We are a university robotics group running multi-robot patrol experiments. We need an eight-leg Klann-linkage walker that carries a six-axis arm with a two-finger gripper.

1. **Volume.** Fifty robots a year. Our own staff assemble and repair them with hand tools.
2. **Ground.** Walk forward and back and steer to any heading on dry, level floors and paving, with a cross fall of up to 2 degrees.
3. **Gait.** Walk at 25 mm/s or faster. Lift each foot at least 30 mm to clear cable covers.
4. **Handling.** While standing, pick up a 100 g object, 10 to 45 mm wide, from the floor 100 mm clear of the robot. One side is enough.
5. **Size and mass.** With the arm folded, no more than 520 mm long and 280 mm wide at any point of the stride. No more than 4.5 kg, so that one person can carry it.
6. **Power.** Run from an on-board 11.1 V battery and draw no more than 45 W. Last 20 minutes with all drives working.
7. **Our controller.** It must carry our standard board, an Arduino Mega 2560 (101.6 x 53.3 mm, standard holes and headers).
8. **Our chargers.** They give 12.6 V through a 5.5 x 2.1 mm barrel plug. The battery is charged in place.
9. **Communication.** Report its position by satellite receiver and take commands by radio.
10. **Stopping.** One stop control that a person can strike from above. It cuts all drives, and they stay off until someone resets the robot. The arm must not fall or drop its object.
11. **Start-up.** The arm must know all its joint positions at power-up without moving, so that runs can be repeated from any pose.

The designer's answer:

## What the brief asks of the legs and the arm

I take 3.75 kg as the robot's own mass, so the robot weighs 38 N with its object. The hard walking case is the part of each turn in which a side stands on its inner legs alone. I estimate 1.75 N m at that side's drive with a friction of 1.

For the arm, the hard case is full stretch. The object hangs 362 mm from the shoulder and asks 0.1 x 9.81 x 0.362 = 0.36 N m. With the arm's own weight I estimate 0.87 N m.

## Choices that fix the layout

| Question | Taken | Rejected, and why |
|---|---|---|
| Leg drives | one stepper a side, geared to two crank shafts | One motor for both sides cannot steer. One motor per crank shaft needs four, and only software would hold front and rear legs in step. |
| Arm drives | small worm gear motors inside the links | 50 g servos at elbow and wrist add 0.05 x 9.81 x (0.100 + 0.192) = 0.14 N m at the shoulder, and can be driven back when the stop cuts power. |
| Leg material | 6 mm acetal | Aluminium of the same thickness weighs 1.9 times as much and needs a bush in every pivot. |

Each side is a box of two plates, 52 mm apart inside, with the crank shafts 100 mm apart. An outer and an inner leg share each shaft, with their pins half a turn apart. The modules stand 66 mm apart, which just takes two 32 mm steppers back to back. Four brackets carry the deck over the electronics tray. The arm stands on one half of the deck and the battery on the other.

## Eight legs from two motors

The crank pins run at 18.5 mm radius. A foot swings 98 mm fore and aft, about 90 mm of it on the ground. A lifted foot is 66 mm below its shaft while the standing one is 105 mm below, so it clears 39 mm.

The centre gear drives both crank gears 1:1, so they turn the same way. If one mesh took all of 2.7 N m, the tooth force would be 2.7 / 0.027 = 100 N. That gives 100 / (8 x 3 x 0.29) = 14 MPa in acetal teeth 8 mm wide. The same torque on one crank pin is 146 N, or about 3.5 MPa in the rod's hole.

Tie rods reach through both plates, so the rocker studs tighten on metal and the plastic carries no preload. A magnet in each centre gear passes a Hall switch, which tells the controller when that side is parked on its outer feet.

## Torque at each axis

| Axis | Needs, N m | Drive | Gives, N m |
|---|---|---|---|
| Each side's legs | 1.75 (estimate) | 0.07 N m stepper, 1:71 | 1.7 at 120 deg/s, 2.7 at 70 deg/s |
| Swivel | 0.04 on a 2 degree slope | worm motor, 65:12 | 0.51 |
| Shoulder | 0.87 (estimate) | worm motor, 34:12 and 58:14 | 1.06 |
| Elbow | 0.53 (estimate) | worm motor, 28:12 and 42:14 | 0.63 |
| Forearm roll | 0.27 (estimate) | worm motor, 40:12 | 0.32 |
| Wrist bend | 0.28 (estimate) | worm motor, 40:12 | 0.32 |
| Wrist twist | 0.02, object 20 mm off centre; 0.05 with the friction ring | straight gear motor | 0.055 |

The worm motors run at 0.1 N m, and I allow 95 % for each spur stage. The walking drives slow down for the step on the inner legs, because 1.7 N m is not enough there.

Tolerance rings in the first five joints slip at 0.5 N m (1 N m at the swivel), so a knock reaches their worms with no more than about 0.2 N m. Hollow-shaft potentiometers sit on the joint's side of these clutches and stay true after a slip.

The gripper closes 57 mm per radian near its open end, so 0.1 N m gives about 1.7 N. With rubber pads at a friction of 0.5, two parallel faces would hold 1.7 N against the object's 1 N. At 45 mm, though, the fingers splay 13 degrees a side. Without a lean, the faces would hold only 2 x 1.7 x (0.5 cos 13 - sin 13) = 0.9 N of an object that hangs straight down. So they lean 6 degrees inward toward the tips, which leaves 7 degrees of splay and holds 2 x 1.7 x (0.5 cos 7 - sin 7) = 1.3 N.

## Materials and processes at fifty a year

| Pieces | Material | Process | What it asks of the shape |
|---|---|---|---|
| Side plates, links, legs, brackets | acetal | laser cut; pivot and bush holes reamed | flat outlines in 6 mm sheet |
| Floor, deck panel | ABS | milled | floor pocketed to a 2 mm skin; corners of its tab slots relieved with a 2 mm cutter, or the inner plates' square tabs would not go in |
| Walking gears | acetal | turned, hobbed | cross-pinned hubs |
| Tie rods, crank discs, pivot pins and screws, spacers | aluminium 6061-T6 | turned | round forms |
| Crank and centre shafts, link pins | stainless 303 | turned | squares or flats milled on the shafts |
| Studs, hexagon hubs | steel 11SMnPb30 | turned | journals and shoulders in one piece |
| Arm shells, gripper body, fingers, cover, tray posts | PA12 | nylon powder printing | bearing seats milled afterwards |
| Steel arm gears | 42CrMo4 | hobbed, hardened, ground | open access for the hob |
| Swivel gear and hub | aluminium 7075-T6 | turned; gear hobbed | hollow middle for the loom |
| Swivel plate, gripper links | aluminium 6061-T6 | laser cut | flat |
| Tray, deck frame | PETG | filament printing | printed flat |
| Feet | rubber | moulded | one shape for all eight legs |

Bought parts include motors, reducers, bearings, bushes, clutches, sensors, switches, the battery and the radio modules.

## Power, stop and the arm's loom

A four-layer board carries the fuses, stop relay, two stepper drivers and seven motor bridges. The mushroom button stands upright on a step at the back of the cover and drops the relay. The controller keeps the relay off until it is reset.

Twenty thin cores in a 2.2 mm sleeve rise through the hollow swivel. They take the shoulder's turn as a flat coil, and those that go on cross elbow and wrist on their axes. Rubber grips anchor them on both sides of the shoulder, elbow and roll joints.

## Assembly and repair

1. Press bushes into the inner plates, fit steppers and reducers, then press in the tie rods.
2. Mesh the gears with timing pins through the inner plates, and close each box.
3. Add rockers, discs, legs and rods, then screw the modules to the floor.
4. Fit the tray, the boards and the brackets of one end, slide in the deck with the finished arm, then fit the other brackets.
5. Plug in the leads, strap on the battery and close the cover.

An outer leg comes off with a 3 mm key. With the upper arm's lid off, its wheels slide out and free both joints.

## Check against the brief

| Need | Verdict |
|---|---|
| Fifty a year, hand tools | Missed in part: legs, modules, lid and cover unscrew, but pressed pins, tie rods, bushes, bearings, clutches, index magnets and drive sectors need a bench press, and the threaded inserts a hot iron. The suppliers must fit all these pieces before delivery, also in spares, which will cost more |
| Steering | To be tested, and slow: one side reverses while it is parked, for about 2.5 degrees per crank turn (estimate) |
| 2 degree cross fall | To be tested: with the mass centre no higher than the deck, it shifts by at most 211 x tan 2 = 7 mm, against an estimated 13 mm margin |
| 25 mm/s | Met by calculation: 2 x 90 mm in 5.1 s = 35 mm/s, even if the whole turn runs slowly, and the same backward with both drives reversed, as front and rear legs are mirrored; foot slip to be tested |
| 30 mm foot lift | Met: 39 mm |
| Pick-up 100 mm clear | Reach met on the arm's side: fingertips touch the floor about 180 mm clear; balance with the arm out to be tested |
| 10 to 45 mm objects | Opening met: 3 to 55 mm at the tips. Grip on 100 g at 45 mm met by calculation: 1.3 N against 1 N, at the assumed friction. The tips alone hold 10 mm objects, which is to be tested |
| 520 x 280 mm | Met: about 460 x 244 mm over the legs; the arm, folded lengthwise with its hand on edge, stays within 156 mm of the middle along the robot and 96 mm to the side |
| 4.5 kg | Budget 3.3 kg, piece-by-piece estimate 3.75 kg; to be weighed |
| 45 W | To be tested: steppers 15, arm motors 14 and logic 6 W, before driver and reducer losses |
| 20 minutes | To be tested: 20 Wh / 45 W = 27 min, or 21 min on 80 % of the charge |
| Controller, charger | Met: standard hole pattern, and three plugs for the headers; 5.5 x 2.1 socket beside the main switch charges the three cells in place, at 3 x 4.2 = 12.6 V |
| Position and radio | Provided; reception under the nylon cover to be tested |
| Stop | Drives cut until reset: met. Arm holding on its worms: to be tested. Twist holding an off-centre object: missed until its friction ring is worked out |
| Positions at power-up | Met: absolute sensors on all seven arm drives; the widest travel, 2 x 138 = 276 degrees at the swivel, fits their 333 degree tracks |

The weak spots come from my own choices, and the twist's is still to be mended:

- Once a turn each side stands on its inner feet alone, 22 mm from the middle. The arm must stay within 120 mm of the middle while walking, and a 5 degree cross slope would tip the robot onto its raised outer feet.
- The twist has no worm, so an off-centre object may turn it after a stop. A friction ring of 0.03 N m between neck and sleeve must hold it; the motor keeps 0.055 - 0.03 = 0.025 N m for the object's 0.02 N m. The ring's friction is to be measured before the release: under 0.02 N m it lets the object turn, and over 0.055 - 0.02 = 0.035 N m it overloads the gearbox.
- The cover blocks low reaches to the far side.
- Inner legs can be reached only with the module off the floor.

Two points are open, and not yet in the model that follows:

- The twist's friction ring: its material, width and squeeze are to be worked out for the 3.5 mm between neck and sleeve, before the release.

- Pieces fitted by the suppliers: to be agreed, with the new assembly order, before the release.

design.py (build123d, millimetres) builds the pieces and their assembly, and ends with product, the parts list, where each made piece names the folder of its shop programs. Part 1 of 5:

FILE: design.py
"""Eight-leg Klann walker with a six-axis arm and a two-finger gripper."""

import functools
import math
from collections import defaultdict

from build123d import *


# ---- Klann linkage: (outward, up) from a crank shaft
CRANK_X = 50
CRANK_R = 18.5
ROD_HALF = 57
LOWER_L = 30.5
UPPER_L = 72
THIGH = 57
SHIN = 109.5
KNEE_BEND = 18
UPPER_PIVOT = (25.5, 38.5)
LOWER_PIVOT = (50.5, -18.5)

# ---- Pose
CRANK_POSE = -35  # near outer crank pin at the +x end, from level
SWIVEL_POSE = 24
SHOULDER_POSE = 60  # upper arm above level
FOREARM_POSE = 44  # forearm below level
ROLL_POSE = -13
WRIST_POSE = 10
TWIST_POSE = -22

# ---- Fits and standard holes
RUN = 0.06  # a journal is so much under its reamed hole
PRESS = 0.05  # a pressed pin is so much over it
TIGHT = 0.02  # a hole for a ground pin is so much under it
END_PLAY = 0.2
SHEET_PLAY, STACK_PLAY = 0.4, 0.6  # end play over one and over two plastic sheets, which are sold within 0.2
PUSH = 0.2  # on the diameter of a printed seat, slipped or bonded
ROOM = 0.15  # round a motor in its printed cradle
LEAD_IN, FINE_LEAD_IN = 0.4, 0.3
CLEAR = {2: 2.4, 2.2: 2.5, 2.9: 3.2, 3: 3.4, 4: 4.5, 5: 5.2}
TAP_DRILL = {2: 1.6, 2.5: 2.05, 3: 2.5, 4: 3.3, 5: 4.2}
PITCH = {1.6: 0.35, 2: 0.4, 2.5: 0.45, 3: 0.5, 4: 0.7, 5: 0.8}
PILOT, PETG_PILOT = {2.2: 1.7, 2.9: 2.3}, {2.2: 1.9, 2.9: 2.4}  # for thread-forming screws
INSERT_HOLE = {2.5: 3.5, 3: 4}  # for heat-set inserts
HEAD_ROOM = 4.6  # counterbore for a 2.2 screw

# ---- Legs; depths run outward from the face of a side plate
SHEET = 6
WASHER_T = 1
ROCKER_DEPTH = WASHER_T
LEG_DEPTH = ROCKER_DEPTH + SHEET + WASHER_T  # a layer of its own
ROD_DEPTH = LEG_DEPTH + SHEET + WASHER_T
LINK_W = 17
PIVOT_D = 8
HIP_R = 12.5
LEG_OUTER = [(12.8, 28), (11.5, 0), (1.5, -44), (-12, -74)]  # from the knee, the hip straight above it
LEG_INNER = [(-11.5, 22), (-12, -3), (-17.5, -39), (-26.5, -72)]
TOE_R = 4.2
TOE_NECK = 3.85  # the foot snaps over the toe
FOOT_R, FOOT_T, FOOT_TOP = 9.5, 11, 4.5
DOME_D, DOME_H, DOME_RIM = 13, 3.3, 0.6
DOME_R = ((DOME_D / 2) ** 2 + (DOME_H - DOME_RIM) ** 2) / (2 * (DOME_H - DOME_RIM))
PIN_L = 2 * SHEET + WASHER_T + STACK_PLAY
PIN_THREAD, PIN_TAP, PIN_DRILL = 5, 9, 11.5
PIVOT_SCREW_L, RELIEF_D, RELIEF_W = 7, 3.9, 1.5
DOME_SOCKET, STUD_SOCKET, LINK_PIN_SOCKET = (3, 1.8, 2.2), (3, 2.2, 2.8), (2, 1.5, 2)  # hexagon sockets in the heads: flats, depth, pilot's depth
STUD_HEAD_D, UPPER_STUD_HEAD, LOWER_STUD_HEAD, STUD_GRIP, STUD_RUN_OUT = 10, 6, 2, 7, 2
SPACER_D = 12
TIE_D, TIE_TAP, TIE_DRILL, TOMMY_HOLE = 8, 12, 15, 2.5
TIE_SPIGOT, TIE_HOLE, TIE_MOUTH = 7, 7.2, (5.1, 1.5)  # a tie rod's ends reach through the plates, so that the studs are tightened on metal
TIE_WEB, TIE_TIGHT, TIE_FREE = 3, 7.9, 8.1  # plate left under a tie rod's seat; the seat in the inner and in the outer plate

# ---- Side modules; heights are taken from the crank shafts
OUTER_Y, INNER_Y = 97, 33  # the faces that carry the legs
MODULE_Y = (OUTER_Y + INNER_Y) / 2
TIE_L = OUTER_Y - INNER_Y
PLATE_X, PLATE_BOTTOM = 117, -31
PLATE_FLANK, PLATE_PEAK, PLATE_DIP, PLATE_PEAK_R = (108, 11), (82, 55), 33.5, 15
SLOT_W, SLOT_H, SLOT_Z = 5, 9, 31.5
TAB_X, TAB_W, TAB_H = 60, 24, 5  # locate the inner plates in the floor
TAB_RELIEF = (2, 0.6)  # in the corners of the tabs' slots: the cutter's diameter, and how far inside the corner its middle stays
FLOOR_SCREW_X, FLOOR_TAP, FLOOR_DRILL = 110, 13.5, 16
FLOOR_Z = PLATE_BOTTOM - SHEET
FLOOR_POCKET, FLOOR_RIB, FLOOR_SKIN, FLOOR_POCKET_R = (64, 48), 6, 2, 6  # in the underside, below and between the side modules

# ---- Gear trains
MODULE, TEETH, BACKLASH = 3, 18, 0.25
CENTRE_ANGLE = 22.5  # of the line from a crank shaft to the centre shaft
CENTRE_Z = CRANK_X * math.tan(math.radians(CENTRE_ANGLE))
GEAR_Y, GEAR_T = 64, 8
GEAR_HUB_D, GEAR_HUB_TOP, GEAR_NOSE_D = 20, 16, 14
GEAR_RECESS, GEAR_WEB = (29.5, 6), (36, 10)  # diameter and height: the reducer reaches into the centre gear
GEAR_L = OUTER_Y - SHEET - GEAR_Y - SHEET_PLAY
INDEX_R, INDEX_AT, INDEX_HOLE, INDEX_DEPTH, INDEX_TEETH = 19.5, 225, 3.9, 3, 5  # a gear's hole for the timing pin or the index magnet
MAGNET, HALL_D, HALL_L, HALL_GAP, HALL_NUT = (4, 2), 5, 34, 1.5, (7, 2.5)
CROSS_PIN_D, CROSS_PIN_Z = 3, 12
SHAFT_D, SHAFT_RUN = 8, 0.04
BUSH_D, BUSH_SEAT, BUSH_FLANGE_D, BUSH_FLANGE_T = 12, 11.97, 16, 2  # the crank discs and the cap trap the flanges
DISC_D, DISC_HUB_D = 50, 16
DISC_POCKET_R, DISC_POCKET_W, DISC_POCKET_ARC, DISC_SKIN = 16.2, 14, 90, 1.5  # two curved pockets in the back
DISC_DEPTH = BUSH_FLANGE_T + STACK_PLAY / 2
DISC_HUB = LEG_DEPTH - DISC_DEPTH
SQUARE_AF, SQUARE_L = 6, 8  # drives and times a crank disc
SHAFT_BODY = OUTER_Y - INNER_Y + 2 * DISC_DEPTH
SHAFT_TAP, SHAFT_DRILL = 10, 12.5
CAP_D, CAP_T = 17, 4
STUB_D, STUB_FLAT, STUB_L = 6, 5.5, 9  # D shaft in the reducer
STEPPER_D, STEPPER_L, STEPPER_PILOT, STEPPER_HOLES, STEPPER_SHAFT, STEPPER_RECESS = 28, 32, 12, 21, 5, (10, 2.5)
SINK_L, SINK_Y, SINK_FIN, SINK_FINS = 19, 2, 7, 9  # heat sink under a stepper
REDUCER_L, REDUCER_HOLES, REDUCER_EAR, REDUCER_RATIO = 30, 38, 4, 71  # three stages
WALK_RATED, WALK_PEAK, WALK_SPEED = 1.7, 2.7, 120  # at the centre gear: N m at full speed and slowed to 70 degrees a second, and the full speed

# ---- Tray, brackets, deck and cover
TRAY_X, TRAY_Y, TRAY_CUT, TRAY_Z, TRAY_H = 67, 96, 9, 57, 10
TRAY_PANEL_X, TRAY_PANEL_Y, TRAY_PANEL_T, TRAY_LEDGE, TRAY_SEAT = 57, 89, 3, 10, 4
TRAY_TOP = TRAY_Z + TRAY_SEAT + TRAY_PANEL_T
POST_W, POST_T, POST_HEAD_W, POST_LIP, POST_CHEEK, POST_SCREW_Y = 6, 5, 17, 6, 7, 84
TENON_PLAY, TENON_SLIT, BARB, BARB_L = 0.3, 1.6, 0.5, 2.2
BOSS_D, BOSS_H = 7, 4
BOARD_T, BOARD_Z = 1.6, TRAY_TOP + BOSS_H
CONTROLLER_AT = (-55.5, 80)
CONTROLLER_HOLES = [(15.24, 50.8), (90.17, 50.8), (13.97, 2.54), (96.52, 2.54)]  # Arduino Mega 2560 pattern; the first two lie close to the headers, and take small heads
HEADERS = {  # the Mega's rows of sockets: x and y of the first pole in pitches, and the poles (x a pin, - a gap, o a spare socket, blanked to key the plug)
    "Short header plug": (7.4, 20, "oxxxxxxxxx"), "Header plug": (18, 20, "xxxxxxxo-xxxxxxxx"), "Long header plug": (11, 1, "oxxxxxxx-xxxxxxxx-xxxxxxxx")}
HEADER_H, HEADER_PITCH, HEADER_PIN, HEADER_PLUG = 8.5, 2.54, (0.64, 5), (7.6, 2.5, 5)  # right-angle plugs: height, thickness, reach; the deck keeps them in
DRIVER_OUTLINE = [(-55, -76), (14, -76), (14, -42), (55, -42), (55, 58), (11, 58), (11, 44), (4, 44), (4, -25), (-55, -25)]
DRIVER_HOLES = [(-51, -72), (10, -72), (-51, -29), (51, -38), (51, 54), (8, 40)]
PLUGS = {  # the driver board's connectors
    "battery": (20, 52), "main switch": (32, 52), "charge": (42, 52), "arm motors": (22.5, 36), "arm sensors": (42.5, 36), "swivel": (20, 29), "cover": (38, 29),
    "near stepper": (8.5, -15), "far stepper": (8.5, 3), "near index": (8.5, 16), "far index": (8.5, 27), "digital": (-16, -31), "analogue": (-35, -41)}
PLUG_H, FINE_PLUG_H, RIBBON_H, TERMINAL_Z, TERMINAL_PITCH = 9, 5.7, 11.5, 4, 5
MOTOR_LEAD_HOLE = (4, 54, 12)  # x, y, diameter
SWITCH_WALL_X, SWITCH_WALL_Y, SWITCH_WALL_T, SWITCH_WALL_H = (3, 43), 84, 2, 20
MAIN_SWITCH_X, JACK_X, SWITCH_Z = 30, 11, 11
JACK_D, JACK_L, JACK_TAB, JACK_NUT = 8, 11, (2.5, 4), (10, 2)  # the charging socket, for a 5.5 x 2.1 plug
DECK_X, DECK_Y, DECK_SIDE, DECK_END, DECK_Z, DECK_H = 73, 95, 71, 48, 86, 10
RECESS_X, RECESS_Y, RECESS_CUT = 59, 84, 17
DECK_FLOOR, DECK_PANEL_T = 4, 2
DECK_TOP = DECK_Z + DECK_FLOOR + DECK_PANEL_T
DECK_WINDOW = (64, 134, 11)  # wide, long, y of its middle
ARM_LEAD_HOLE = 20
PLUG_BAR, PLUG_BAR_T = [(-8, 80), (-8, -4), (-34, -4), (-34, -10), (-1.5, -10), (-1.5, 80)], 2.6  # across the window, over the controller's plugs
HATCH = [(14, 25), (48, 25), (48, 46), (31, 46), (31, 76), (14, 76)]  # under the battery, over the driver board's sockets
BRACKET_OUTER = [(82, 101.5), (90, 99), (105, 86), (115, 66), (121.5, 39), (126, 2), (127, -18), (127, FLOOR_Z)]
BRACKET_INNER = [(114, 18), (109, 49), (99, 69), (86, 78.5)]
FORK_DEPTH, FORK_LIP, FORK_PLAY, FORK_LEAD_IN = 11, 6, SHEET_PLAY, 1
DECK_SCREW_X, BRACKET_SCREW_X = 67.5, 111.5
COVER_FRONT, COVER_WALL, COVER_BLEND = 19.5, 2, 6
COVER_ROWS = [(0, 58.7, 83.7, 17), (14, 57.5, 79, 13), (28, 54, 70, 9), (37, 50.5, 62, 6), (42, 47, 55, 4)]  # z, half width, back, corner
COVER_SCREWS = [(-38, 69), (38, 69)]
STOP_AT, STOP_BOSS_D, STOP_D, STOP_HEAD_D, STOP_NUT_D = (8, 79, 12), 25, 16, 30, 20  # mushroom button, upright on a step in the cover's back
BATTERY, BATTERY_Y = (96, 35, 22), 41.5
BATTERY_PLUG, BATTERY_PLUG_Y = (20, 10.2, 5.2), 65.5  # an XT30 pair
COVER_PLUG, COVER_PLUG_Y = (14, 15, 4), 34  # an in-line pair of ten poles, which lies on the battery's strap
STRAP_W, STRAP_T, BATTERY_RIB = 20, 1, (2, 16, 20)
RECEIVER, RADIO = (-24, 36, 25), (24, 30, 16)  # x, length, width
MODULE_ROW_Y, MODULE_Z, MODULE_T = 36, 32, 1.2

# ---- Arm drives
FINE_MODULE, FINE_SHIFT, FINE_BACKLASH, WHEEL_T, LUG_WHEEL_T, GEAR_ROOM = 0.5, 0.4, 0.04, 3, 3.5, 0.3
PINION_TEETH, LAY_TEETH, SWIVEL_TEETH, WRIST_TEETH = 12, 14, 65, 40
PINION_T, LONG_PINION_T, PINION_JOURNAL, JOURNAL_L, LAY_COLLAR = 3.4, 7, 5, 2.6, 5
CLUTCH, SWIVEL_CLUTCH = (6, 7, 0.5), (24, 25, 1)  # tolerance rings: shaft, bore, and the N m at which they slip and spare the motor's gearbox
WORM_NOSE, WORM_BOX, WORM_CAN, WORM_END, WORM_W, WORM_T = 5, 11, 26, 27, 12, 10  # lengths from the output shaft
WORM_HOLES = [(8.5, -3.8), (8.5, 3.8)]
MOTOR_SOCKET = (1.8, 3, 3.8)  # two poles at 0.8 mm, on the motor's terminal board
MOTOR_SHAFT, MOTOR_FLAT, MOTOR_SHAFT_IN, WORM_SHAFT_L, GRIP_SHAFT_L = 3, 2.5, 8, 6, 8
MOTOR_BORE = (MOTOR_SHAFT + SHAFT_RUN, MOTOR_FLAT + SHAFT_RUN)  # the flat carries the torque
RATINGS = {  # N m that the gearbox allows running, N m at the bridge's current limit or at stall, and degrees a second under load, on 11.1 V
    "Worm motor": (0.1, 0.16, 180), "Grip motor": (0.1, 0.1, 180), "Twist motor": (0.055, 0.22, 150)}
SPUR_YIELD = 0.95  # of one stage
N20_BOX, N20_END, N20_BOSS, N20_SHAFT_L, N20_CORNER, N20_SOCKET_Y = 9, 25, 0.8, 10, 1.5, 3.3
SENSOR_R, SENSOR_TAIL, SENSOR_T, SENSOR_ROTOR, SENSOR_CORNER = 5.5, 6.5, 2.2, 6, 2  # hollow-shaft potentiometer; in the middle of a joint's range the shaft's flat faces its tail
SENSOR_SHAFT, SENSOR_FLAT, SENSOR_ROOM = 4, 3.5, SENSOR_T + END_PLAY
HUB_AF, HUB_SCREW, HUB_WAIST, HUB_GRIP, CHIP_ROOM = 8, 2.5, 7.6, 6, 1
TWIST_HUB, GRIP_HUB = (11, 2.4), (3.8, 1.5)  # length of the hexagon, height of the set screw
AXLE_D, AXLE_FREE, AXLE_FILLET = 3, 3.03, 0.5  # a lug's wheel and its axle are one piece
DOWEL_D, DOWEL_TIGHT, DOWEL_FREE, SHORT_DOWEL = 2, 1.95, 2.03, 8  # drilled tight in nylon, or reamed free
TIGHT_HOLE, FREE_HOLE = (DOWEL_TIGHT, SHORT_DOWEL / 2), (DOWEL_FREE, SHORT_DOWEL / 2 + 1)  # a dowel is pressed to the floor of the first
ARM_BUSH_L, BUSH_WALL, BUSH_TIGHT, BUSH_PROUD = 2.5, 1.5, 0.06, 0.2  # sintered bushes, pressed into milled seats
SNAP_WIRE = 2  # round wire snap rings
SWIVEL_BEARING, ROLL_BEARING, WRIST_BEARING = (25, 41, 8), (20, 27, 4), (17, 23, 4)
SEAT_PLAY, SEAT_TIGHT = 0.02, 0.04  # of a ring or a hub that slides on its milled seat, and of a ring that is pressed into it
LOOM_WAY, LOOM_BEND, LEAD_WAY, LEAD_BEND = 2.6, 6.8, 1.2, 2.8  # width and bend radius of the ways of the sleeved loom and of a sensor's lead
LOOM_GRIP, LOOM_GRIP_SEAT = (1.8, 4, 4), 3.94  # slit rubber sleeves, squeezed in their seats, anchor the loom on both sides of a joint

# ---- Arm base and turntable; heights from the deck
BASE_Y = -30
FLANGE, FLANGE_T, FLANGE_R, FLANGE_HOLES = 96, 6, 5, 85
DRUM_R, DRUM_H, DRUM_WALL, DRUM_BLEND = 38.5, 43, 2.5, 3
SIDE_BOX_X, SIDE_BOX_W, SIDE_BOX_Z, SIDE_BOX_R = 52, 44, (10, 37), 5
SWIVEL_SEAT_Z, SWIVEL_LIP, SWIVEL_BOSS_R, KEEPER_R, KEEPER_WASHER, KEEPER_NIP = 32.2, 1.5, 27.6, 23.2, (2.7, 8, 0.8), 0.1
SWIVEL_GEAR_Z, SWIVEL_HUB_BOSS, SWIVEL_HUB_PILOT, SWIVEL_SCREW_R, SWIVEL_SCREW_SINK = 24.8, 28, 1.2, 8.7, 2
SWIVEL_JOURNAL, SWIVEL_FLAT, SWIVEL_BORE, SWIVEL_PEG, SWIVEL_SENSOR = 12, 11.3, 8, (3, 3), (22, 4)
SWIVEL_PLATE_Z, SWIVEL_PLATE_T, SWIVEL_EAR_R, SWIVEL_EARS = 21.5, 3, 31.5, (-40, 160)
SWIVEL_MOTOR_AT, SWIVEL_MOTOR_TURN = -45, 115
STOP_PEG, STOP_PEG_R, STOP_PEG_PLAY = (4, 3.5), 33, 0.3  # on the drum, in a groove under the turntable
THREE_SCREWS = (60, 180, 300)  # angles of the bearing's keepers and of the hub's screws
TABLE_TOP, TABLE_T = 50, 6.5
SHOULDER_X, SHOULDER_Z = 38.5, 19.5
LUG_Y, SHOULDER_LUG_R, ELBOW_LUG_R = (-4.4, 0.6), 15, 8.5  # slim enough to pass the motors
LUG_ROOT = (21, 37.5)
LINER_BORE, TABLE_WAY_Z, TABLE_GRIP_X = 5.4, -4, 19

# ---- Upper arm
ARM_L, ARM_T, SHOULDER_R, ELBOW_R, ARM_WAIST, ARM_EDGE, ARM_GROOVE = 100, 22, 16.5, 12.5, (58, 12.4), 2.5, 0.8
SHOULDER_RANGE, ELBOW_RANGE = (-25, 155), (0, 180)
LUG_PLAY, LID_Y = 0.3, 0.2  # the motors' faces lie against the lid
TRAINS = {  # the joint's x; teeth on the lug and on the lay shaft; the directions from the joint to the lay shaft, from there to the motor's shaft, and of the motor
    "shoulder": (0, 58, 34, 14, -64, 4), "elbow": (ARM_L, 42, 28, 164, 236, 180)}
LUG_DOWELS = {"shoulder": (11, (10, 130, 280)), "elbow": (6.2, (90, 200, 330))}  # uneven, so that a wheel goes on in one way only
LID_SCREWS, LID_SCREW_Y = [(x, 8.5) for x in (39, 71)], 5  # sunk in the lid, so that it comes off
LID_DOWELS, LID_POCKET, LID_SKIN = [(31, 9.5), (76.5, 9)], (32, 15, 52, -2.5), 2  # the pocket's length, width and middle
COIL_R, COIL_EXIT = (6.6, 14), 70  # the loom crosses the shoulder as a flat coil in the cheek, between these radii
CHANNEL_Z, ARM_GRIPS_X, TUNNEL_X, TUNNEL_Y = 4.7, (34, 65), 84, -8.5  # it crosses the elbow on the axis, by a tunnel in the cheek

# ---- Elbow cap and forearm
CAP_BACK, CAP_FRONT, CAP_SIDE, CAP_Z, CAP_CORNER, CAP_ROUND, CAP_EDGE = -17, 28.5, -60, (11.5, 17.5), 32, 4, 2
ROLL_Y, ROLL_Z, ROLL_DISC_R = -46, -2, 14
ROLL_MOTOR_AT, ROLL_WALL, ROLL_WEB = 117.5, 2.2, ((10, -8), 0)  # a web under the cap holds the roll motor and carries the forearm
CAP_RIB_T, CAP_RIB_Z = 4, 5.5  # a rib beside the upper arm takes the forearm's moment back to the lug
ROLL_BACK = CAP_FRONT - ROLL_WALL - WORM_T
ROLL_COVER_T, ROLL_COVER_END, ROLL_COVER_LIP, ROLL_COVER_WAY = 7.2, 28.5, 2, (6.5, 4)  # the cover comes off backward and then down
ROLL_SCREWS, CAP_GRIP_Y = [(14.5, -4.2), (25.7, 7)], 13.6  # from the roll axis
JOINT_GAP, SPIGOT_WALL, HUB_ROOM, SKIN = 0.5, 2, 10.2, 0.9
FOREARM_L, FOREARM_W, FOREARM_H, FOREARM_STRAIGHT, FOREARM_EDGE = 63, 39, 31, 48, 1.8
FOREARM_ROOT, FOREARM_CORNER = 16, 6
ROLL_BEARINGS, ROLL_HUB_SCREW, ROLL_WASHER = (0, 7.5), (4, 8, 10.5), (4.3, 12)  # the screw's thread, its depth and the drill's
ROLL_COLLAR_D, ROLL_COLLAR_T = 10.5, 1.5  # on the roll hub, between its gear and the cap
CHEEK_JOINT, CHEEK_END, CHEEK_SCREW_X, CHEEK_DOWEL_X, CHEEK_HOLES_Z, CHEEK_SCREW_Y = -15, 21, 14.2, 6, 11.8, -17.5  # the far cheek is dowelled and screwed on, so that the wrist comes out
ROLL_SLOT_R, CHEEK_GROOVE, CHEEK_GRIP_X = 7.3, 32, 48
SNOUT_R, SNOUT_L, SNOUT_ANGLE = (6.2, 9.6), 3, 44  # leads the loom through the fork's web, and stops the roll

# ---- Wrist; lengths from the bend axis
KNUCKLE_R, KNUCKLE_W, NECK_D, NECK_SEAM = 13, 28, 21.5, 24
CHEEK_GAP = KNUCKLE_W + 0.6
WRIST_MOTOR_Y, TWIST_MOTOR_X, NECK_JOINT = 2.7, 67.2, 42.4  # beyond the joint the neck is whole
NECK_END = TWIST_MOTOR_X + N20_BOSS + SENSOR_T
NECK_SCREWS, KNUCKLE_PILOT = (32, 2.8, 8.2), 1.2  # x, y of the head, z; a ring on one half centres the other
NECK_BEARINGS, NECK_LEAD_Y, NECK_LEAD_R = (43.5, 62.5), -8.6, 8
TWIST_TOOTH_R, TWIST_TOOTH_L, TOOTH_ANGLE = (8, 9.5), 2.5, 20  # end stop of the twist
SLEEVE_D, SLEEVE_X, SLEEVE_CHAMFER, STEP_D, STEP_END, STEM_D, STEM_END = 33, (40, 71), 2, 26, 79, 16, 89
SLEEVE_WEB, STEM_SCREW_Z, STEM_SCREW_L, STEM_LEAD_Y, SLACK_R = 76.5, 5.8, 7, -6.1, 6.4

# ---- Gripper; lengths from the back of its body
PALM_X, PALM_W, PALM_H, PALM_WALL, PALM_BACK = 88, 51, 33, 3, 4
PALM_STRAIGHT, PALM_NOSE = 35, [(47, 20), (57, 11), (61, 0)]
SECTOR_PIVOT, STAY_PIVOT, FINGER_PIVOT, TAIL_PIVOT = (44, 12), (28, 19), (46.5, 40), (20, 48)
SECTOR_MODULE, SECTOR_TEETH, SECTOR_PRESSURE, SECTOR_BACKLASH = 2, 12, 25, 0.2
SECTOR_W, STAY_W, LINK_T, LINK_Z, LINK_PIN_D = 9, 7, 3, -1.9, 4
FINGER_T = 5
FINGER_OUTLINE = [(47.5, 47), (98, 19.5), (97.5, 15), (78, 17.05), (66, 21.5), (58, 21.5), (52, 19.5), (46.5, 22), (44, 31)]
FINGER_SLOT, TAIL_R = ((28, 45.3), (40, 42), 3.6), 3.8
PAD_T, PAD_RIDGES, PAD_RIDGE = 3, 7, 0.8  # rubber jaws; they lean 6 degrees inward toward the tips, and are parallel at an opening of 35
GRIP_MOTOR_TURN, GRIP_MOTOR_SINK, SECTOR_BOSS, GRIP_RANGE = 163, 1, 14, (-23, 35)
SECTOR_SEAT, HUB_NOSE = (7, 6.3), (5, 0.4)  # the grip hub's D seat, and the nose that sets its height
LINK_PIN_HEAD, LINK_PIN_THREAD, LINK_PIN_GRIP, LINK_PIN_RELIEF, LINK_PIN_NECK, LINK_POST_D = (6, 1.5), 2.5, 4.5, 1.1, 1.9, 7
INSERT_L = 5

SWIVEL_STOP, WRIST_STOP = 138, 93  # to each side; the controller keeps 3 degrees off these stops
BEND_RANGE = (-90, 90)
TOOL_X, PAYLOAD = 170, 0.1
WALKING_REACH = 120  # no part of the arm goes further to either side of the robot's middle unless both cranks are parked

ON_BASE = (Align.CENTER, Align.CENTER, Align.MIN)
HANGING = (Align.CENTER, Align.CENTER, Align.MAX)
FLIP = Rot(180, 0, 0)


# ---------------------------------------------------------------- geometry
def polar(radius, angle, centre=(0, 0)):
    return centre[0] + radius * math.cos(math.radians(angle)), centre[1] + radius * math.sin(math.radians(angle))


def heading(a, b):
    return math.degrees(math.atan2(b[1] - a[1], b[0] - a[0]))


def meet(a, from_a, b, from_b):
    """Where two links from a and from b meet, left of the line from a to b."""
    span = math.dist(a, b)
    return polar(from_a, heading(a, b) + math.degrees(math.acos((from_a**2 + span**2 - from_b**2) / (2 * from_a * span))), a)


def klann(crank):
    """The pivots and the foot of one leg at a crank angle."""
    pin = polar(CRANK_R, crank)
    mid = meet(pin, ROD_HALF, LOWER_PIVOT, LOWER_L)
    knee = polar(ROD_HALF, heading(pin, mid), mid)
    hip = meet(UPPER_PIVOT, UPPER_L, knee, THIGH)
    foot = polar(SHIN, heading(hip, knee) - KNEE_BEND, knee)
    return {"shaft": (0, 0), "upper": UPPER_PIVOT, "lower": LOWER_PIVOT, "pin": pin, "mid": mid, "knee": knee, "hip": hip, "foot": foot}


def centres(wheel_teeth, pinion_teeth=PINION_TEETH):
    return FINE_MODULE * (wheel_teeth + pinion_teeth) / 2


def tooth_shift(teeth):
    return FINE_SHIFT if teeth <= LAY_TEETH else -FINE_SHIFT


def tip_radius(teeth):
    return FINE_MODULE * (teeth / 2 + 1 + tooth_shift(teeth))


def in_mesh(wheel_angle, wheel_teeth, toward, teeth):
    """The angle of a gear that meshes with a wheel, and lies in the direction toward from it."""
    return toward + 180 + (180 - (wheel_angle - toward) * wheel_teeth) / teeth


def corners(x, y):
    return [(i * x, j * y) for j in (-1, 1) for i in (-1, 1)]


def octagon(x, y, cut):
    return [(x, cut - y), (x, y - cut), (x - cut, y), (cut - x, y), (-x, y - cut), (-x, cut - y), (cut - x, -y), (x - cut, -y)]


def across(y):
    """The plane at y whose sketch axes are x and z; it extrudes toward -y."""
    return Plane.XZ.offset(-y)


def involute_outline(module, teeth, shift=0.0, backlash=0.0, pressure=20):
    """A spur gear's outline, with a tooth centred on +x."""
    pitch_r, alpha = module * teeth / 2, math.radians(pressure)
    base_r, tip_r, root_r = pitch_r * math.cos(alpha), pitch_r + module * (1 + shift), pitch_r - module * (1.25 - shift)
    half_tooth = (module * (math.pi / 2 + 2 * shift * math.tan(alpha)) - backlash) / (2 * pitch_r) + math.tan(alpha) - alpha

    def flank(radius, tooth, side):
        roll = math.acos(min(base_r / radius, 1))
        return polar(radius, 360 * tooth / teeth + side * math.degrees(half_tooth - math.tan(roll) + roll))

    start_r = max(base_r, root_r)
    radii = [start_r + (tip_r - start_r) * share for share in (0, 0.1, 0.35, 0.65, 1)]
    with BuildSketch() as outline:
        with BuildLine():
            for tooth in range(teeth):
                for side in (-1, 1):
                    Spline([flank(radius, tooth, side) for radius in radii])
                    if root_r < base_r:
                        Line(flank(root_r, tooth, side), flank(base_r, tooth, side))
                RadiusArc(flank(tip_r, tooth, -1), flank(tip_r, tooth, 1), -tip_r)
                RadiusArc(flank(root_r, tooth, 1), flank(root_r, tooth + 1, -1), -root_r)
        make_face()
    return outline.sketch


def fine_teeth(teeth):
    return involute_outline(FINE_MODULE, teeth, tooth_shift(teeth), FINE_BACKLASH)


def d_outline(diameter, over_flat):
    """The section of a D shaft, its flat toward +y."""
    with BuildSketch() as outline:
        Circle(diameter / 2)
        with Locations((0, over_flat - diameter / 2)):
            Rectangle(diameter, diameter, align=(Align.CENTER, Align.MIN), mode=Mode.SUBTRACT)
    return outline.sketch


def turned(profile, axis=Axis.Z):
    """A body of revolution through points (radius, height)."""
    with BuildPart() as body:
        with BuildSketch(Plane.XZ):
            Polygon(*(profile if axis == Axis.Z else [(x, r) for r, x in profile]), align=None)
        revolve(axis=axis)
    return body.part


def drilled(*steps, point=True):
    """The room of a blind hole down from z = 0: steps of (diameter, depth), ending in a 118 degree point."""
    profile, top = [(0, 0)], 0
    for diameter, depth in steps:
        profile += [(diameter / 2, -top), (diameter / 2, -depth)]
        top = depth
    return turned(profile + [(0, -top - point * steps[-1][0] / 2 / math.tan(math.radians(59)))])


def seat(*steps):
    """The room of a flat-bottomed seat with a lead-in, down from z = 0."""
    with BuildPart() as room:
        add(drilled(*steps, point=False))
        Cone(steps[0][0] / 2, steps[0][0] / 2 + LEAD_IN, LEAD_IN, align=HANGING)
    return room.part


def dowel_hole(diameter, depth):
    """The room of a blind hole with a lead-in, down from z = 0."""
    with BuildPart() as room:
        add(drilled((diameter, depth)))
        Cone(diameter / 2, diameter / 2 + LEAD_IN, LEAD_IN, align=HANGING)
    return room.part


def rims(part, diameter):
    return part.edges().filter_by(GeomType.CIRCLE).filter_by(lambda edge: abs(2 * edge.radius - diameter) < 0.01)


def tapped(thread, tap_depth, drill_depth):
    return drilled((thread, tap_depth), (TAP_DRILL[thread], drill_depth))


def hex_socket(af, depth, drill_depth):
    """The room of a broached hexagon socket over its pilot hole, down from z = 0."""
    with BuildPart() as room:
        add(drilled((af, drill_depth)))
        with BuildSketch():
            RegularPolygon(af / 2, 6, major_radius=False)
        extrude(amount=-depth)
    return room.part


def lead_path(points, radius):
    with BuildLine() as path:
        FilletPolyline(*points, radius=radius)
    return path.wire()


def arc_path(radius, middle, span):
    with BuildLine() as path:
        CenterArc((0, 0), radius, middle - span / 2, span)
    return path.wire()


def tunnel(points, radius, diameter):
    """The room of a round way through points."""
    path = lead_path(points, radius)
    with BuildPart() as room:
        with BuildSketch(Plane(path @ 0, z_dir=path % 0)):
            Circle(diameter / 2)
        sweep(path=path)
    return room.part


def groove_outline(points, radius, width):
    """The outline of a lead's groove through points."""
    with BuildSketch() as outline:
        SlotArc(lead_path(points, radius), width)
    return outline.sketch


def sector(radii, middle, span):
    """A piece of a ring, span degrees wide about the direction middle."""
    with BuildSketch() as outline:
        with BuildLine():
            inner, outer = (CenterArc((0, 0), radius, middle - span / 2, span) for radius in radii)
            for end in (0, 1):
                Line(inner @ end, outer @ end)
        make_face()
    return outline.sketch


def sensor_outline(play=0):
    """An angle sensor about its shaft; the tail with the socket lies along +x."""
    with BuildSketch() as outline:
        Circle(SENSOR_R + play)
        Rectangle(SENSOR_TAIL + play, 2 * (SENSOR_R + play), align=(Align.MIN, Align.CENTER))
        fillet(vertices().group_by(Axis.X)[-1], SENSOR_CORNER + play)
    return outline.sketch


def can_outline(play=0):
    """The section of a flat-sided motor can."""
    with BuildSketch() as outline:
        Circle(WORM_W / 2 + play)
        Rectangle(WORM_W + 1, WORM_T + 2 * play, mode=Mode.INTERSECT)
    return outline.sketch


def gearbox_outline(play=0):
    """The section of the twist motor's gearbox."""
    with BuildSketch() as outline:
        RectangleRounded(WORM_W + 2 * play, WORM_T + 2 * play, N20_CORNER + play)
    return outline.sketch


def worm_motor_room(joint=ROOM):
    """The pocket of a worm gear motor: a cradle round the can, with straight walls up to a joint face at z = joint."""
    width, height = WORM_W + 2 * ROOM, WORM_T + 2 * ROOM
    with BuildPart() as room:
        with Locations((-WORM_NOSE - ROOM, 0, -WORM_T / 2)):
            Box(WORM_NOSE + WORM_BOX + 2 * ROOM, width, height, align=(Align.MIN, Align.CENTER, Align.CENTER))
            Box(WORM_NOSE + WORM_END + MOTOR_SOCKET[0] + 2 * ROOM, MOTOR_SOCKET[1] + 2 * ROOM, height, align=(Align.MIN, Align.CENTER, Align.CENTER))
        with BuildSketch(Plane.YZ.offset(WORM_BOX)):
            with Locations((0, -WORM_T / 2)):
                add(can_outline(ROOM))
                Rectangle(width, WORM_T / 2 + joint, align=(Align.CENTER, Align.MIN))
        extrude(amount=WORM_END + ROOM - WORM_BOX)
    return room.part


AXLE_SEAT, PINION_SEAT = ((bore + 2 * BUSH_WALL - BUSH_TIGHT, ARM_BUSH_L) for bore in (AXLE_D, PINION_JOURNAL))  # diameter and depth
PINION_ROOM_R = PINION_SEAT[0] / 2 + JOINT_GAP


def sensor_room(depth):
    """Down from z = 0: the milled pocket that an angle sensor is pressed into, and under it the seat of its shaft's bush."""
    with BuildPart() as room:
        extrude(sensor_outline(-TIGHT / 2), -depth)
        with BuildSketch(Plane.XY.offset(-FINE_LEAD_IN)):
            add(sensor_outline(-TIGHT / 2))
        with BuildSketch():
            add(sensor_outline(FINE_LEAD_IN))
        loft()
        with Locations((0, 0, -depth)):
            add(seat(AXLE_SEAT))
    return room.part


# ---------------------------------------------------------------- side modules
def side_plate():
    with BuildPart() as plate:
        with BuildSketch():
            with BuildLine():
                Line((-PLATE_X, PLATE_BOTTOM), (PLATE_X, PLATE_BOTTOM))
                for end in (-1, 1):
                    ThreePointArc(*[(end * x, z) for x, z in ((PLATE_X, PLATE_BOTTOM), PLATE_FLANK, PLATE_PEAK)])
                ThreePointArc(PLATE_PEAK, (0, PLATE_DIP), (-PLATE_PEAK[0], PLATE_PEAK[1]))
            make_face()
            fillet(vertices().group_by(Axis.Y)[-1], PLATE_PEAK_R)
            with Locations((-CRANK_X, SLOT_Z), (CRANK_X, SLOT_Z)):
                Rectangle(SLOT_W, SLOT_H, mode=Mode.SUBTRACT)
            with Locations(*TIE_HOLES):
                Circle(TIE_HOLE / 2, mode=Mode.SUBTRACT)
            with Locations(*CRANK_HOLES):
                Circle(BUSH_SEAT / 2, mode=Mode.SUBTRACT)
        extrude(amount=SHEET)
        with Locations(*[Plane((x, PLATE_BOTTOM, SHEET / 2), z_dir=(0, -1, 0)) for x in (-FLOOR_SCREW_X, FLOOR_SCREW_X)]):
            add(tapped(3, FLOOR_TAP, FLOOR_DRILL), mode=Mode.SUBTRACT)
    return plate.part


TIE_HOLES = [(end * (CRANK_X + x), z) for end in (-1, 1) for x, z in (UPPER_PIVOT, LOWER_PIVOT)]
CRANK_HOLES = [(-CRANK_X, 0), (CRANK_X, 0)]
STEPPER_SCREWS = [(side * STEPPER_HOLES / 2, CENTRE_Z) for side in (-1, 1)]
REDUCER_SCREWS = [(side * REDUCER_HOLES / 2, CENTRE_Z) for side in (-1, 1)]
HALL_AT = polar(INDEX_R, -90, (0, CENTRE_Z))
TIMING_HOLES = [polar(INDEX_R, INDEX_AT + turn, shaft) for shaft, turn in zip(CRANK_HOLES, (90, 0))]  # pins here hold the cranks parked while the gears are meshed
SUNK = {2: 4.5, 3: 6.8, 4: 9}  # countersinks for ISO 10642


def make_outer_plate():
    with BuildPart() as plate:
        add(side_plate())
        with Locations((0, CENTRE_Z, SHEET)):
            Hole(BUSH_SEAT / 2)
        chamfer(rims(plate, BUSH_SEAT).group_by(Axis.Z)[-1], LEAD_IN)
        with Locations(*[Plane((x, y, 0), z_dir=(0, 0, -1)) for x, y in TIE_HOLES]):
            add(seat((TIE_FREE, SHEET - TIE_WEB)), mode=Mode.SUBTRACT)
    return plate.part


def make_inner_plate():
    with BuildPart() as plate:
        add(side_plate())
        chamfer(rims(plate, BUSH_SEAT).group_by(Axis.Z)[0], LEAD_IN)
        with Locations((-TAB_X, PLATE_BOTTOM), (TAB_X, PLATE_BOTTOM)):
            Box(TAB_W, TAB_H, SHEET, align=(Align.CENTER, Align.MAX, Align.MIN))
        with Locations((0, CENTRE_Z, SHEET)):
            Hole(STEPPER_PILOT / 2)
        with Locations(*[(x, y, SHEET) for x, y in STEPPER_SCREWS]):
            CounterSinkHole(CLEAR[3] / 2, SUNK[3] / 2, counter_sink_angle=90)
        with Locations(*[(x, y, SHEET) for x, y in REDUCER_SCREWS]):
            Hole(3 / 2)
        with Locations(*[(x, y, SHEET) for x, y in TIE_HOLES]):
            add(seat((TIE_TIGHT, SHEET - TIE_WEB)), mode=Mode.SUBTRACT)
        with Locations(*TIMING_HOLES):
            Hole(INDEX_HOLE / 2)
        with Locations(HALL_AT):
            Hole(CLEAR[HALL_D] / 2)
    return plate.part


FLOOR_SCREWS = corners(FLOOR_SCREW_X, OUTER_Y - SHEET / 2) + corners(FLOOR_SCREW_X, INNER_Y + SHEET / 2)
FLOOR_POCKETS = [(column * (FLOOR_POCKET[0] + FLOOR_RIB), side * MODULE_Y) for side in (-1, 0, 1) for column in (-1, 0, 1)]


def make_floor():
    with BuildPart() as floor:
        with BuildSketch():
            Rectangle(2 * PLATE_X, 2 * OUTER_Y + 2 * WASHER_T)
            with Locations(*corners(TAB_X, INNER_Y + SHEET / 2)):
                Rectangle(TAB_W + END_PLAY, SHEET + SHEET_PLAY, mode=Mode.SUBTRACT)
                with Locations(*corners((TAB_W + END_PLAY) / 2 - TAB_RELIEF[1], (SHEET + SHEET_PLAY) / 2 - TAB_RELIEF[1])):
                    Circle(TAB_RELIEF[0] / 2, mode=Mode.SUBTRACT)
            with Locations(*FLOOR_SCREWS, *corners(BRACKET_SCREW_X, MODULE_Y)):
                Circle(CLEAR[3] / 2, mode=Mode.SUBTRACT)
        extrude(amount=SHEET)
        with BuildSketch():
            with Locations(*FLOOR_POCKETS):
                RectangleRounded(*FLOOR_POCKET, FLOOR_POCKET_R)
        extrude(amount=SHEET - FLOOR_SKIN, mode=Mode.SUBTRACT)
    return floor.part


TIE_END = [(TIE_SPIGOT / 2 - END_PLAY, 0), (TIE_SPIGOT / 2, END_PLAY), (TIE_SPIGOT / 2, TIE_WEB), (TIE_D / 2 - END_PLAY / 2, TIE_WEB), (TIE_D / 2, TIE_WEB + LEAD_IN)]


def make_tie_rod():
    """Its shoulders space the plates; the knurled one, near z = 0, is pressed into the inner plate. A tommy bar holds it while the studs are tightened."""
    with BuildPart() as rod:
        add(turned([(0, 0), *TIE_END, *[(radius, TIE_L - z) for radius, z in TIE_END[::-1]], (0, TIE_L)]))
        with Locations(Plane.XY.offset(TIE_L), Plane.YX):
            add(drilled(TIE_MOUTH, (PIN_THREAD, TIE_TAP), (TAP_DRILL[PIN_THREAD], TIE_DRILL)), mode=Mode.SUBTRACT)
        with Locations((0, 0, TIE_L / 2)):
            Cylinder(TOMMY_HOLE / 2, TIE_D + 2, rotation=(0, 90, 0), mode=Mode.SUBTRACT)
    return rod.part


def make_gear():
    with BuildPart() as gear:
        extrude(involute_outline(MODULE, TEETH, backlash=BACKLASH), GEAR_T, dir=(0, 0, 1))
        Cylinder(GEAR_HUB_D / 2, GEAR_HUB_TOP, align=ON_BASE)
        Cylinder(GEAR_NOSE_D / 2, GEAR_L, align=ON_BASE)
        Cylinder(GEAR_WEB[0] / 2, GEAR_WEB[1], align=ON_BASE)
        Cylinder(GEAR_RECESS[0] / 2, GEAR_RECESS[1], align=ON_BASE, mode=Mode.SUBTRACT)
        Hole(SHAFT_D / 2)
        chamfer(rims(gear, SHAFT_D), LEAD_IN)
        with Locations((0, 0, CROSS_PIN_Z)):
            Cylinder(CROSS_PIN_D / 2, GEAR_HUB_D + 2, rotation=(0, 90, 0), mode=Mode.SUBTRACT)
        with Locations(Plane((*polar(INDEX_R, INDEX_AT), 0), z_dir=(0, 0, -1))):
            add(drilled((INDEX_HOLE, INDEX_DEPTH)), mode=Mode.SUBTRACT)
    return gear.part


def make_crank_shaft():
    """Centred on its module, +z toward the outer plate."""
    with BuildPart() as shaft:
        Cylinder((SHAFT_D - SHAFT_RUN) / 2, SHAFT_BODY + 2 * SQUARE_L)
        chamfer(edges().filter_by(GeomType.CIRCLE), LEAD_IN)
        for end in (Plane.XY, Plane.YX):
            with BuildSketch(end.offset(SHAFT_BODY / 2)):
                Circle(SHAFT_D)
                Rectangle(SQUARE_AF - RUN, SQUARE_AF - RUN, mode=Mode.SUBTRACT)
            extrude(amount=SQUARE_L, mode=Mode.SUBTRACT)
            with Locations(end.offset(SHAFT_BODY / 2 + SQUARE_L)):
                add(tapped(4, SHAFT_TAP, SHAFT_DRILL), mode=Mode.SUBTRACT)
        with Locations((0, 0, GEAR_Y + CROSS_PIN_Z - MODULE_Y)):
            Cylinder(CROSS_PIN_D / 2, SHAFT_D + 2, rotation=(0, 90, 0), mode=Mode.SUBTRACT)
    return shaft.part


STUB_Y = GEAR_Y + GEAR_RECESS[1] - JOINT_GAP
CENTRE_BODY = OUTER_Y + DISC_DEPTH - STUB_Y
CENTRE_PROFILE = [
    (STUB_D / 2 - SHAFT_RUN / 2 - LEAD_IN, -STUB_L), (STUB_D / 2 - SHAFT_RUN / 2, LEAD_IN - STUB_L), (STUB_D / 2 - SHAFT_RUN / 2, 0),
    (SHAFT_D / 2 - SHAFT_RUN / 2 - LEAD_IN, 0), (SHAFT_D / 2 - SHAFT_RUN / 2, LEAD_IN), (SHAFT_D / 2 - SHAFT_RUN / 2, CENTRE_BODY),
    (CAP_D / 2, CENTRE_BODY), (CAP_D / 2, CENTRE_BODY + CAP_T)]


def make_centre_shaft():
    with BuildPart() as shaft:
        add(turned([(0, -STUB_L), *CENTRE_PROFILE, (0, CENTRE_BODY + CAP_T)]))
        with Locations((0, STUB_FLAT - STUB_D / 2 - SHAFT_RUN, 0)):
            Box(STUB_D, STUB_D, STUB_L, align=(Align.CENTER, Align.MIN, Align.MAX), mode=Mode.SUBTRACT)
        with Locations((0, 0, GEAR_Y + CROSS_PIN_Z - STUB_Y)):
            Cylinder(CROSS_PIN_D / 2, SHAFT_D + 2, rotation=(0, 90, 0), mode=Mode.SUBTRACT)
    return shaft.part


def make_crank_disc():
    with BuildPart() as disc:
        Cylinder(DISC_D / 2, SHEET, align=ON_BASE)
        Cylinder(DISC_HUB_D / 2, DISC_HUB, align=HANGING)
        with BuildSketch():
            for middle in (90, 270):
                SlotArc(arc_path(DISC_POCKET_R, middle, DISC_POCKET_ARC), DISC_POCKET_W)
        extrude(amount=SHEET - DISC_SKIN, mode=Mode.SUBTRACT)
        with Locations((-CRANK_R, 0), (CRANK_R, 0)):
            Hole(PIVOT_D / 2)
        chamfer(rims(disc, PIVOT_D).group_by(Axis.Z)[0], LEAD_IN)
        with Locations((0, 0, SHEET)):
            CounterSinkHole(SQUARE_AF / 2, SUNK[4] / 2, counter_sink_angle=90)
        Box(SQUARE_AF, SQUARE_AF, 4 * SHEET, mode=Mode.SUBTRACT)
    return disc.part


# ---------------------------------------------------------------- legs
def bar(*holes):
    """A flat link with reamed pivot holes along x, centred on its thickness."""
    with BuildPart() as link:
        with BuildSketch():
            SlotCenterPoint((holes[-1] / 2, 0), (holes[-1], 0), LINK_W)
            with Locations(*[(x, 0) for x in holes]):
                Circle(PIVOT_D / 2, mode=Mode.SUBTRACT)
        extrude(amount=SHEET / 2, both=True)
        chamfer(rims(link, PIVOT_D), LEAD_IN)
    return link.part


def make_connecting_rod():
    return bar(0, ROD_HALF, 2 * ROD_HALF)


def make_upper_rocker():
    return bar(0, UPPER_L)


def make_lower_rocker():
    return bar(0, LOWER_L)


TOE = Pos(*polar(SHIN, -90 - KNEE_BEND)) * Rot(0, 0, -KNEE_BEND - 8)  # the shin curves in toward its tip


def make_leg():
    """The knee at the origin, the hip on +y, the outside toward +x."""
    def toe(x, y):
        return (TOE * Pos(x, y)).position

    waist = math.sqrt(TOE_R**2 - TOE_NECK**2)
    with BuildPart() as leg:
        with BuildSketch():
            with BuildLine():
                ThreePointArc((HIP_R, THIGH), (0, THIGH + HIP_R), (-HIP_R, THIGH))
                for side, flank in ((1, LEG_OUTER), (-1, LEG_INNER)):
                    Spline((side * HIP_R, THIGH), *flank, toe(side * TOE_R, FOOT_TOP + 2))
                    Polyline(toe(side * TOE_R, FOOT_TOP + 2), toe(side * TOE_NECK, FOOT_TOP), toe(side * TOE_NECK, waist))
                ThreePointArc(toe(TOE_NECK, waist), toe(0, -TOE_R), toe(-TOE_NECK, waist))
            make_face()
            with Locations((0, 0), (0, THIGH)):
                Circle(PIVOT_D / 2, mode=Mode.SUBTRACT)
        extrude(amount=SHEET / 2, both=True)
        chamfer(rims(leg, PIVOT_D), LEAD_IN)
    return leg.part


def foot_outside():
    with BuildPart() as foot:
        Cylinder(FOOT_R, FOOT_T)
        fillet(edges().filter_by(GeomType.CIRCLE), FOOT_T / 2 - 1)
        with Locations((0, FOOT_TOP)):
            Box(3 * FOOT_R, FOOT_R, 2 * FOOT_T, align=(Align.CENTER, Align.MIN, Align.CENTER), mode=Mode.SUBTRACT)
    return foot.part


def foot_socket():
    with BuildPart() as socket:
        with BuildSketch():
            Circle(TOE_R)
            Rectangle(2 * TOE_NECK, FOOT_TOP, align=(Align.CENTER, Align.MIN))
        extrude(amount=SHEET / 2, both=True)
    return socket.part


def make_foot():
    with BuildPart() as foot:
        add(foot_outside())
        add(foot_socket(), mode=Mode.SUBTRACT)
    return foot.part


def dome():
    """A domed head on z = 0."""
    with BuildPart() as head:
        with BuildSketch(Plane.XZ):
            with BuildLine():
                Polyline((0, DOME_H), (0, 0), (DOME_D / 2, 0), (DOME_D / 2, DOME_RIM))
                RadiusArc((DOME_D / 2, DOME_RIM), (0, DOME_H), -DOME_R)
            make_face()
        revolve(axis=Axis.Z)
    return head.part


PIN_PROFILE = [
    ((PIVOT_D - RUN) / 2 - LEAD_IN, -PIN_L), ((PIVOT_D - RUN) / 2, LEAD_IN - PIN_L), ((PIVOT_D - RUN) / 2, -SHEET),
    ((PIVOT_D + PRESS) / 2, LEAD_IN - SHEET), ((PIVOT_D + PRESS) / 2, 0)]


def make_pivot_pin():
    """Its knurled seat is pressed into the link behind; the link in front runs on its end."""
    with BuildPart() as pin:
        add(dome())
        add(turned([(0, -PIN_L), *PIN_PROFILE, (0, 0)]))
        with Locations(Plane.YX.offset(PIN_L)):
            add(tapped(PIN_THREAD, PIN_TAP, PIN_DRILL), mode=Mode.SUBTRACT)
    return pin.part


def threaded_end(thread, length):
    return [(thread / 2 - PITCH[thread] * 0.7, -length), (thread / 2, PITCH[thread] * 0.7 - length)]

def make_pivot_screw():
    with BuildPart() as screw:
        add(dome())
        add(turned([(0, -PIVOT_SCREW_L), *threaded_end(PIN_THREAD, PIVOT_SCREW_L), (PIN_THREAD / 2, -RELIEF_W), (RELIEF_D / 2, -RELIEF_W), (RELIEF_D / 2, 0), (0, 0)]))
        with Locations((0, 0, DOME_H)):
            add(hex_socket(*DOME_SOCKET), mode=Mode.SUBTRACT)
    return screw.part


def stud_profile(depth, head):
    journal, top = (PIVOT_D - RUN) / 2, SHEET + SHEET_PLAY
    return [*threaded_end(PIN_THREAD, depth + TIE_WEB + STUD_GRIP), (PIN_THREAD / 2, 0), (journal - LEAD_IN / 2, 0), (journal, LEAD_IN / 2), (journal, top),
            (STUD_HEAD_D / 2, top), (STUD_HEAD_D / 2, top + head - LEAD_IN), (STUD_HEAD_D / 2 - LEAD_IN, top + head)]


def stud(depth, head):
    """A rocker's journal: its shoulder, at z = 0, clamps a washer or a spacer on the end of a tie rod, and these keep the plate."""
    profile = stud_profile(depth, head)
    with BuildPart() as pivot:
        add(turned([(0, profile[0][1]), *profile, (0, profile[-1][1])]))
        with Locations((0, 0, profile[-1][1])):
            add(hex_socket(*STUD_SOCKET), mode=Mode.SUBTRACT)
    return pivot.part


def make_upper_stud():
    return stud(ROCKER_DEPTH, UPPER_STUD_HEAD)


def make_lower_stud():
    return stud(LEG_DEPTH, LOWER_STUD_HEAD)


def ring(bore, outside, height):
    with BuildPart() as sleeve:
        Cylinder(outside / 2, height, align=ON_BASE)
        Hole(bore / 2)
    return sleeve.part


def make_rocker_spacer():
    return ring(CLEAR[PIN_THREAD], SPACER_D, LEG_DEPTH)


# ---------------------------------------------------------------- tray and deck
POST_SCREWS = corners(CRANK_X, POST_SCREW_Y)
CONTROLLER_SCREWS = [(CONTROLLER_AT[0] + y, CONTROLLER_AT[1] - x) for x, y in CONTROLLER_HOLES]
BOARD_SCREWS = {2.2: CONTROLLER_SCREWS[:2], 2.9: CONTROLLER_SCREWS[2:] + DRIVER_HOLES}


def make_tray_post():
    """Stands on the face y = 0 of an outer plate, which lies toward +y."""
    with BuildPart() as post:
        with BuildSketch(Plane.XY.offset(SLOT_Z - SLOT_H / 2)):  # split tenon, whose barbs catch behind the plate
            inside, outside, catch = TENON_SLIT / 2, (SLOT_W - TENON_PLAY) / 2, SHEET + SHEET_PLAY
            Polygon((inside, 0), (outside, 0), (outside, catch), (outside + BARB, catch), (outside - BARB, catch + BARB_L), (inside, catch + BARB_L), align=None)
            mirror(about=Plane.YZ)
        extrude(amount=SLOT_H - TENON_PLAY)
        with Locations((0, 0, TRAY_Z)):
            Box(POST_W, POST_T, TRAY_Z - SLOT_Z + SLOT_H / 2, align=(Align.CENTER, Align.MAX, Align.MAX))
        with BuildSketch(Plane.YZ):
            edge, reach = OUTER_Y - TRAY_Y, OUTER_Y - POST_SCREW_Y + POST_T
            Polygon((-POST_T, TRAY_Z - POST_LIP), (reach, TRAY_Z - POST_LIP), (reach, TRAY_Z), (edge, TRAY_Z), (edge, TRAY_Z + POST_CHEEK), (-POST_T, TRAY_Z + POST_CHEEK), align=None)
        extrude(amount=POST_HEAD_W / 2, both=True)
        with Locations((0, OUTER_Y - POST_SCREW_Y, TRAY_Z)):
            Hole(PILOT[2.9] / 2)
    return post.part


def make_tray_frame():
    with BuildPart() as frame:
        with BuildSketch():
            Polygon(*octagon(TRAY_X, TRAY_Y, TRAY_CUT), align=None)
            RectangleRounded(2 * (TRAY_PANEL_X - TRAY_LEDGE), 2 * (TRAY_PANEL_Y - TRAY_LEDGE), TRAY_LEDGE, mode=Mode.SUBTRACT)
            with Locations(*POST_SCREWS):
                Circle(CLEAR[2.9] / 2, mode=Mode.SUBTRACT)
        extrude(amount=TRAY_H)
        with Locations((0, 0, TRAY_SEAT)):
            Box(2 * TRAY_PANEL_X + 3 * END_PLAY, 2 * TRAY_PANEL_Y + 3 * END_PLAY, TRAY_H, align=ON_BASE, mode=Mode.SUBTRACT)
    return frame.part


def make_tray_panel():
    with BuildPart() as panel:
        with BuildSketch():
            RectangleRounded(2 * TRAY_PANEL_X, 2 * TRAY_PANEL_Y, 1)
            with Locations(*POST_SCREWS):
                Circle(CLEAR[2.9] / 2, mode=Mode.SUBTRACT)
            with Locations(MOTOR_LEAD_HOLE[:2]):
                Circle(MOTOR_LEAD_HOLE[2] / 2, mode=Mode.SUBTRACT)
        extrude(amount=TRAY_PANEL_T)
        for size, bosses in BOARD_SCREWS.items():
            with Locations(*bosses):
                Cylinder(BOSS_D / 2, TRAY_PANEL_T + BOSS_H, align=ON_BASE)
                Hole(PETG_PILOT[size] / 2)
        with BuildSketch(across(SWITCH_WALL_Y + SWITCH_WALL_T)):
            with Locations((SWITCH_WALL_X[0], TRAY_PANEL_T)):
                Rectangle(SWITCH_WALL_X[1] - SWITCH_WALL_X[0], SWITCH_WALL_H, align=Align.MIN)
            with Locations((MAIN_SWITCH_X, TRAY_PANEL_T + SWITCH_Z)):
                Rectangle(19.2, 13, mode=Mode.SUBTRACT)  # cut-out of a 21 x 15 rocker switch
            with Locations((JACK_X, TRAY_PANEL_T + SWITCH_Z)):
                Circle(JACK_D / 2 + PUSH, mode=Mode.SUBTRACT)
        extrude(amount=SWITCH_WALL_T)
    return panel.part


def make_driver_board():
    with BuildPart() as board:
        with BuildSketch():
            Polygon(*DRIVER_OUTLINE, align=None)
            fillet(vertices(), 1)
            with Locations(*DRIVER_HOLES):
                Circle(CLEAR[2.9] / 2, mode=Mode.SUBTRACT)
        extrude(amount=BOARD_T)
    return board.part


DECK_FORK = (DECK_Z - FORK_PLAY / 2, DECK_Z + DECK_H + FORK_PLAY / 2)
FLOOR_FORK = (FLOOR_Z - FORK_PLAY / 2, PLATE_BOTTOM + FORK_PLAY / 2)
BRACKET_TOP, BRACKET_BOTTOM = DECK_FORK[1] + FORK_LIP, FLOOR_FORK[0] - FORK_LIP
FORK_SCREWS = [(DECK_SCREW_X, BRACKET_TOP, 1, DECK_FORK[0]), (BRACKET_SCREW_X, BRACKET_BOTTOM, -1, FLOOR_FORK[1])]  # x, head's face, its side, tapped lip's face


def make_deck_bracket():
    """Forks over the edges of the floor and the deck; centred on its thickness."""
    deck_tip, floor_tip, root = DECK_X - FORK_DEPTH, PLATE_X - FORK_DEPTH, DECK_X + 2
    with BuildPart() as bracket:
        with BuildSketch():
            with BuildLine():
                Spline((root, BRACKET_TOP), *BRACKET_OUTER)
                heel = RadiusArc(BRACKET_OUTER[-1], (BRACKET_OUTER[-1][0] - FORK_LIP, BRACKET_BOTTOM), FORK_LIP + FORK_PLAY)
                Polyline(heel @ 1, (floor_tip, BRACKET_BOTTOM), (floor_tip, FLOOR_FORK[0]), (PLATE_X, FLOOR_FORK[0]), (PLATE_X, FLOOR_FORK[1]),
                         (floor_tip, FLOOR_FORK[1]), (floor_tip, FLOOR_FORK[1] + FORK_LIP), (PLATE_X, FLOOR_FORK[1] + FORK_LIP))
                Spline((PLATE_X, FLOOR_FORK[1] + FORK_LIP), *BRACKET_INNER, (root, DECK_FORK[0] - FORK_LIP), tangents=((0, 1), (-1, 0)))
                Polyline((root, DECK_FORK[0] - FORK_LIP), (deck_tip, DECK_FORK[0] - FORK_LIP), (deck_tip, DECK_FORK[0]), (DECK_X, DECK_FORK[0]),
                         (DECK_X, DECK_FORK[1]), (deck_tip, DECK_FORK[1]), (deck_tip, BRACKET_TOP), (root, BRACKET_TOP))
            make_face()
            fillet(vertices().group_by(Axis.X)[0].sort_by(Axis.Y)[-1], 2)
            mouths = [(deck_tip, z) for z in DECK_FORK] + [(floor_tip, z) for z in FLOOR_FORK]
            chamfer([corner for corner in vertices() if any(math.dist((corner.X, corner.Y), mouth) < 0.01 for mouth in mouths)], FORK_LEAD_IN)
        extrude(amount=SHEET / 2, both=True)
        for x, y, out, lip in FORK_SCREWS:
            with Locations(Plane((x, y, 0), z_dir=(0, out, 0))):
                add(drilled((CLEAR[3], abs(y - lip) - 2), (3, abs(y - lip) + FORK_LIP + 1), point=False), mode=Mode.SUBTRACT)
    return bracket.part


FLANGE_SCREWS = [(x, BASE_Y + y) for x, y in corners(FLANGE_HOLES / 2, FLANGE_HOLES / 2)]
STRAP_SLOTS = [(0, BATTERY_Y + side * (BATTERY[1] + STRAP_T) / 2) for side in (-1, 1)]
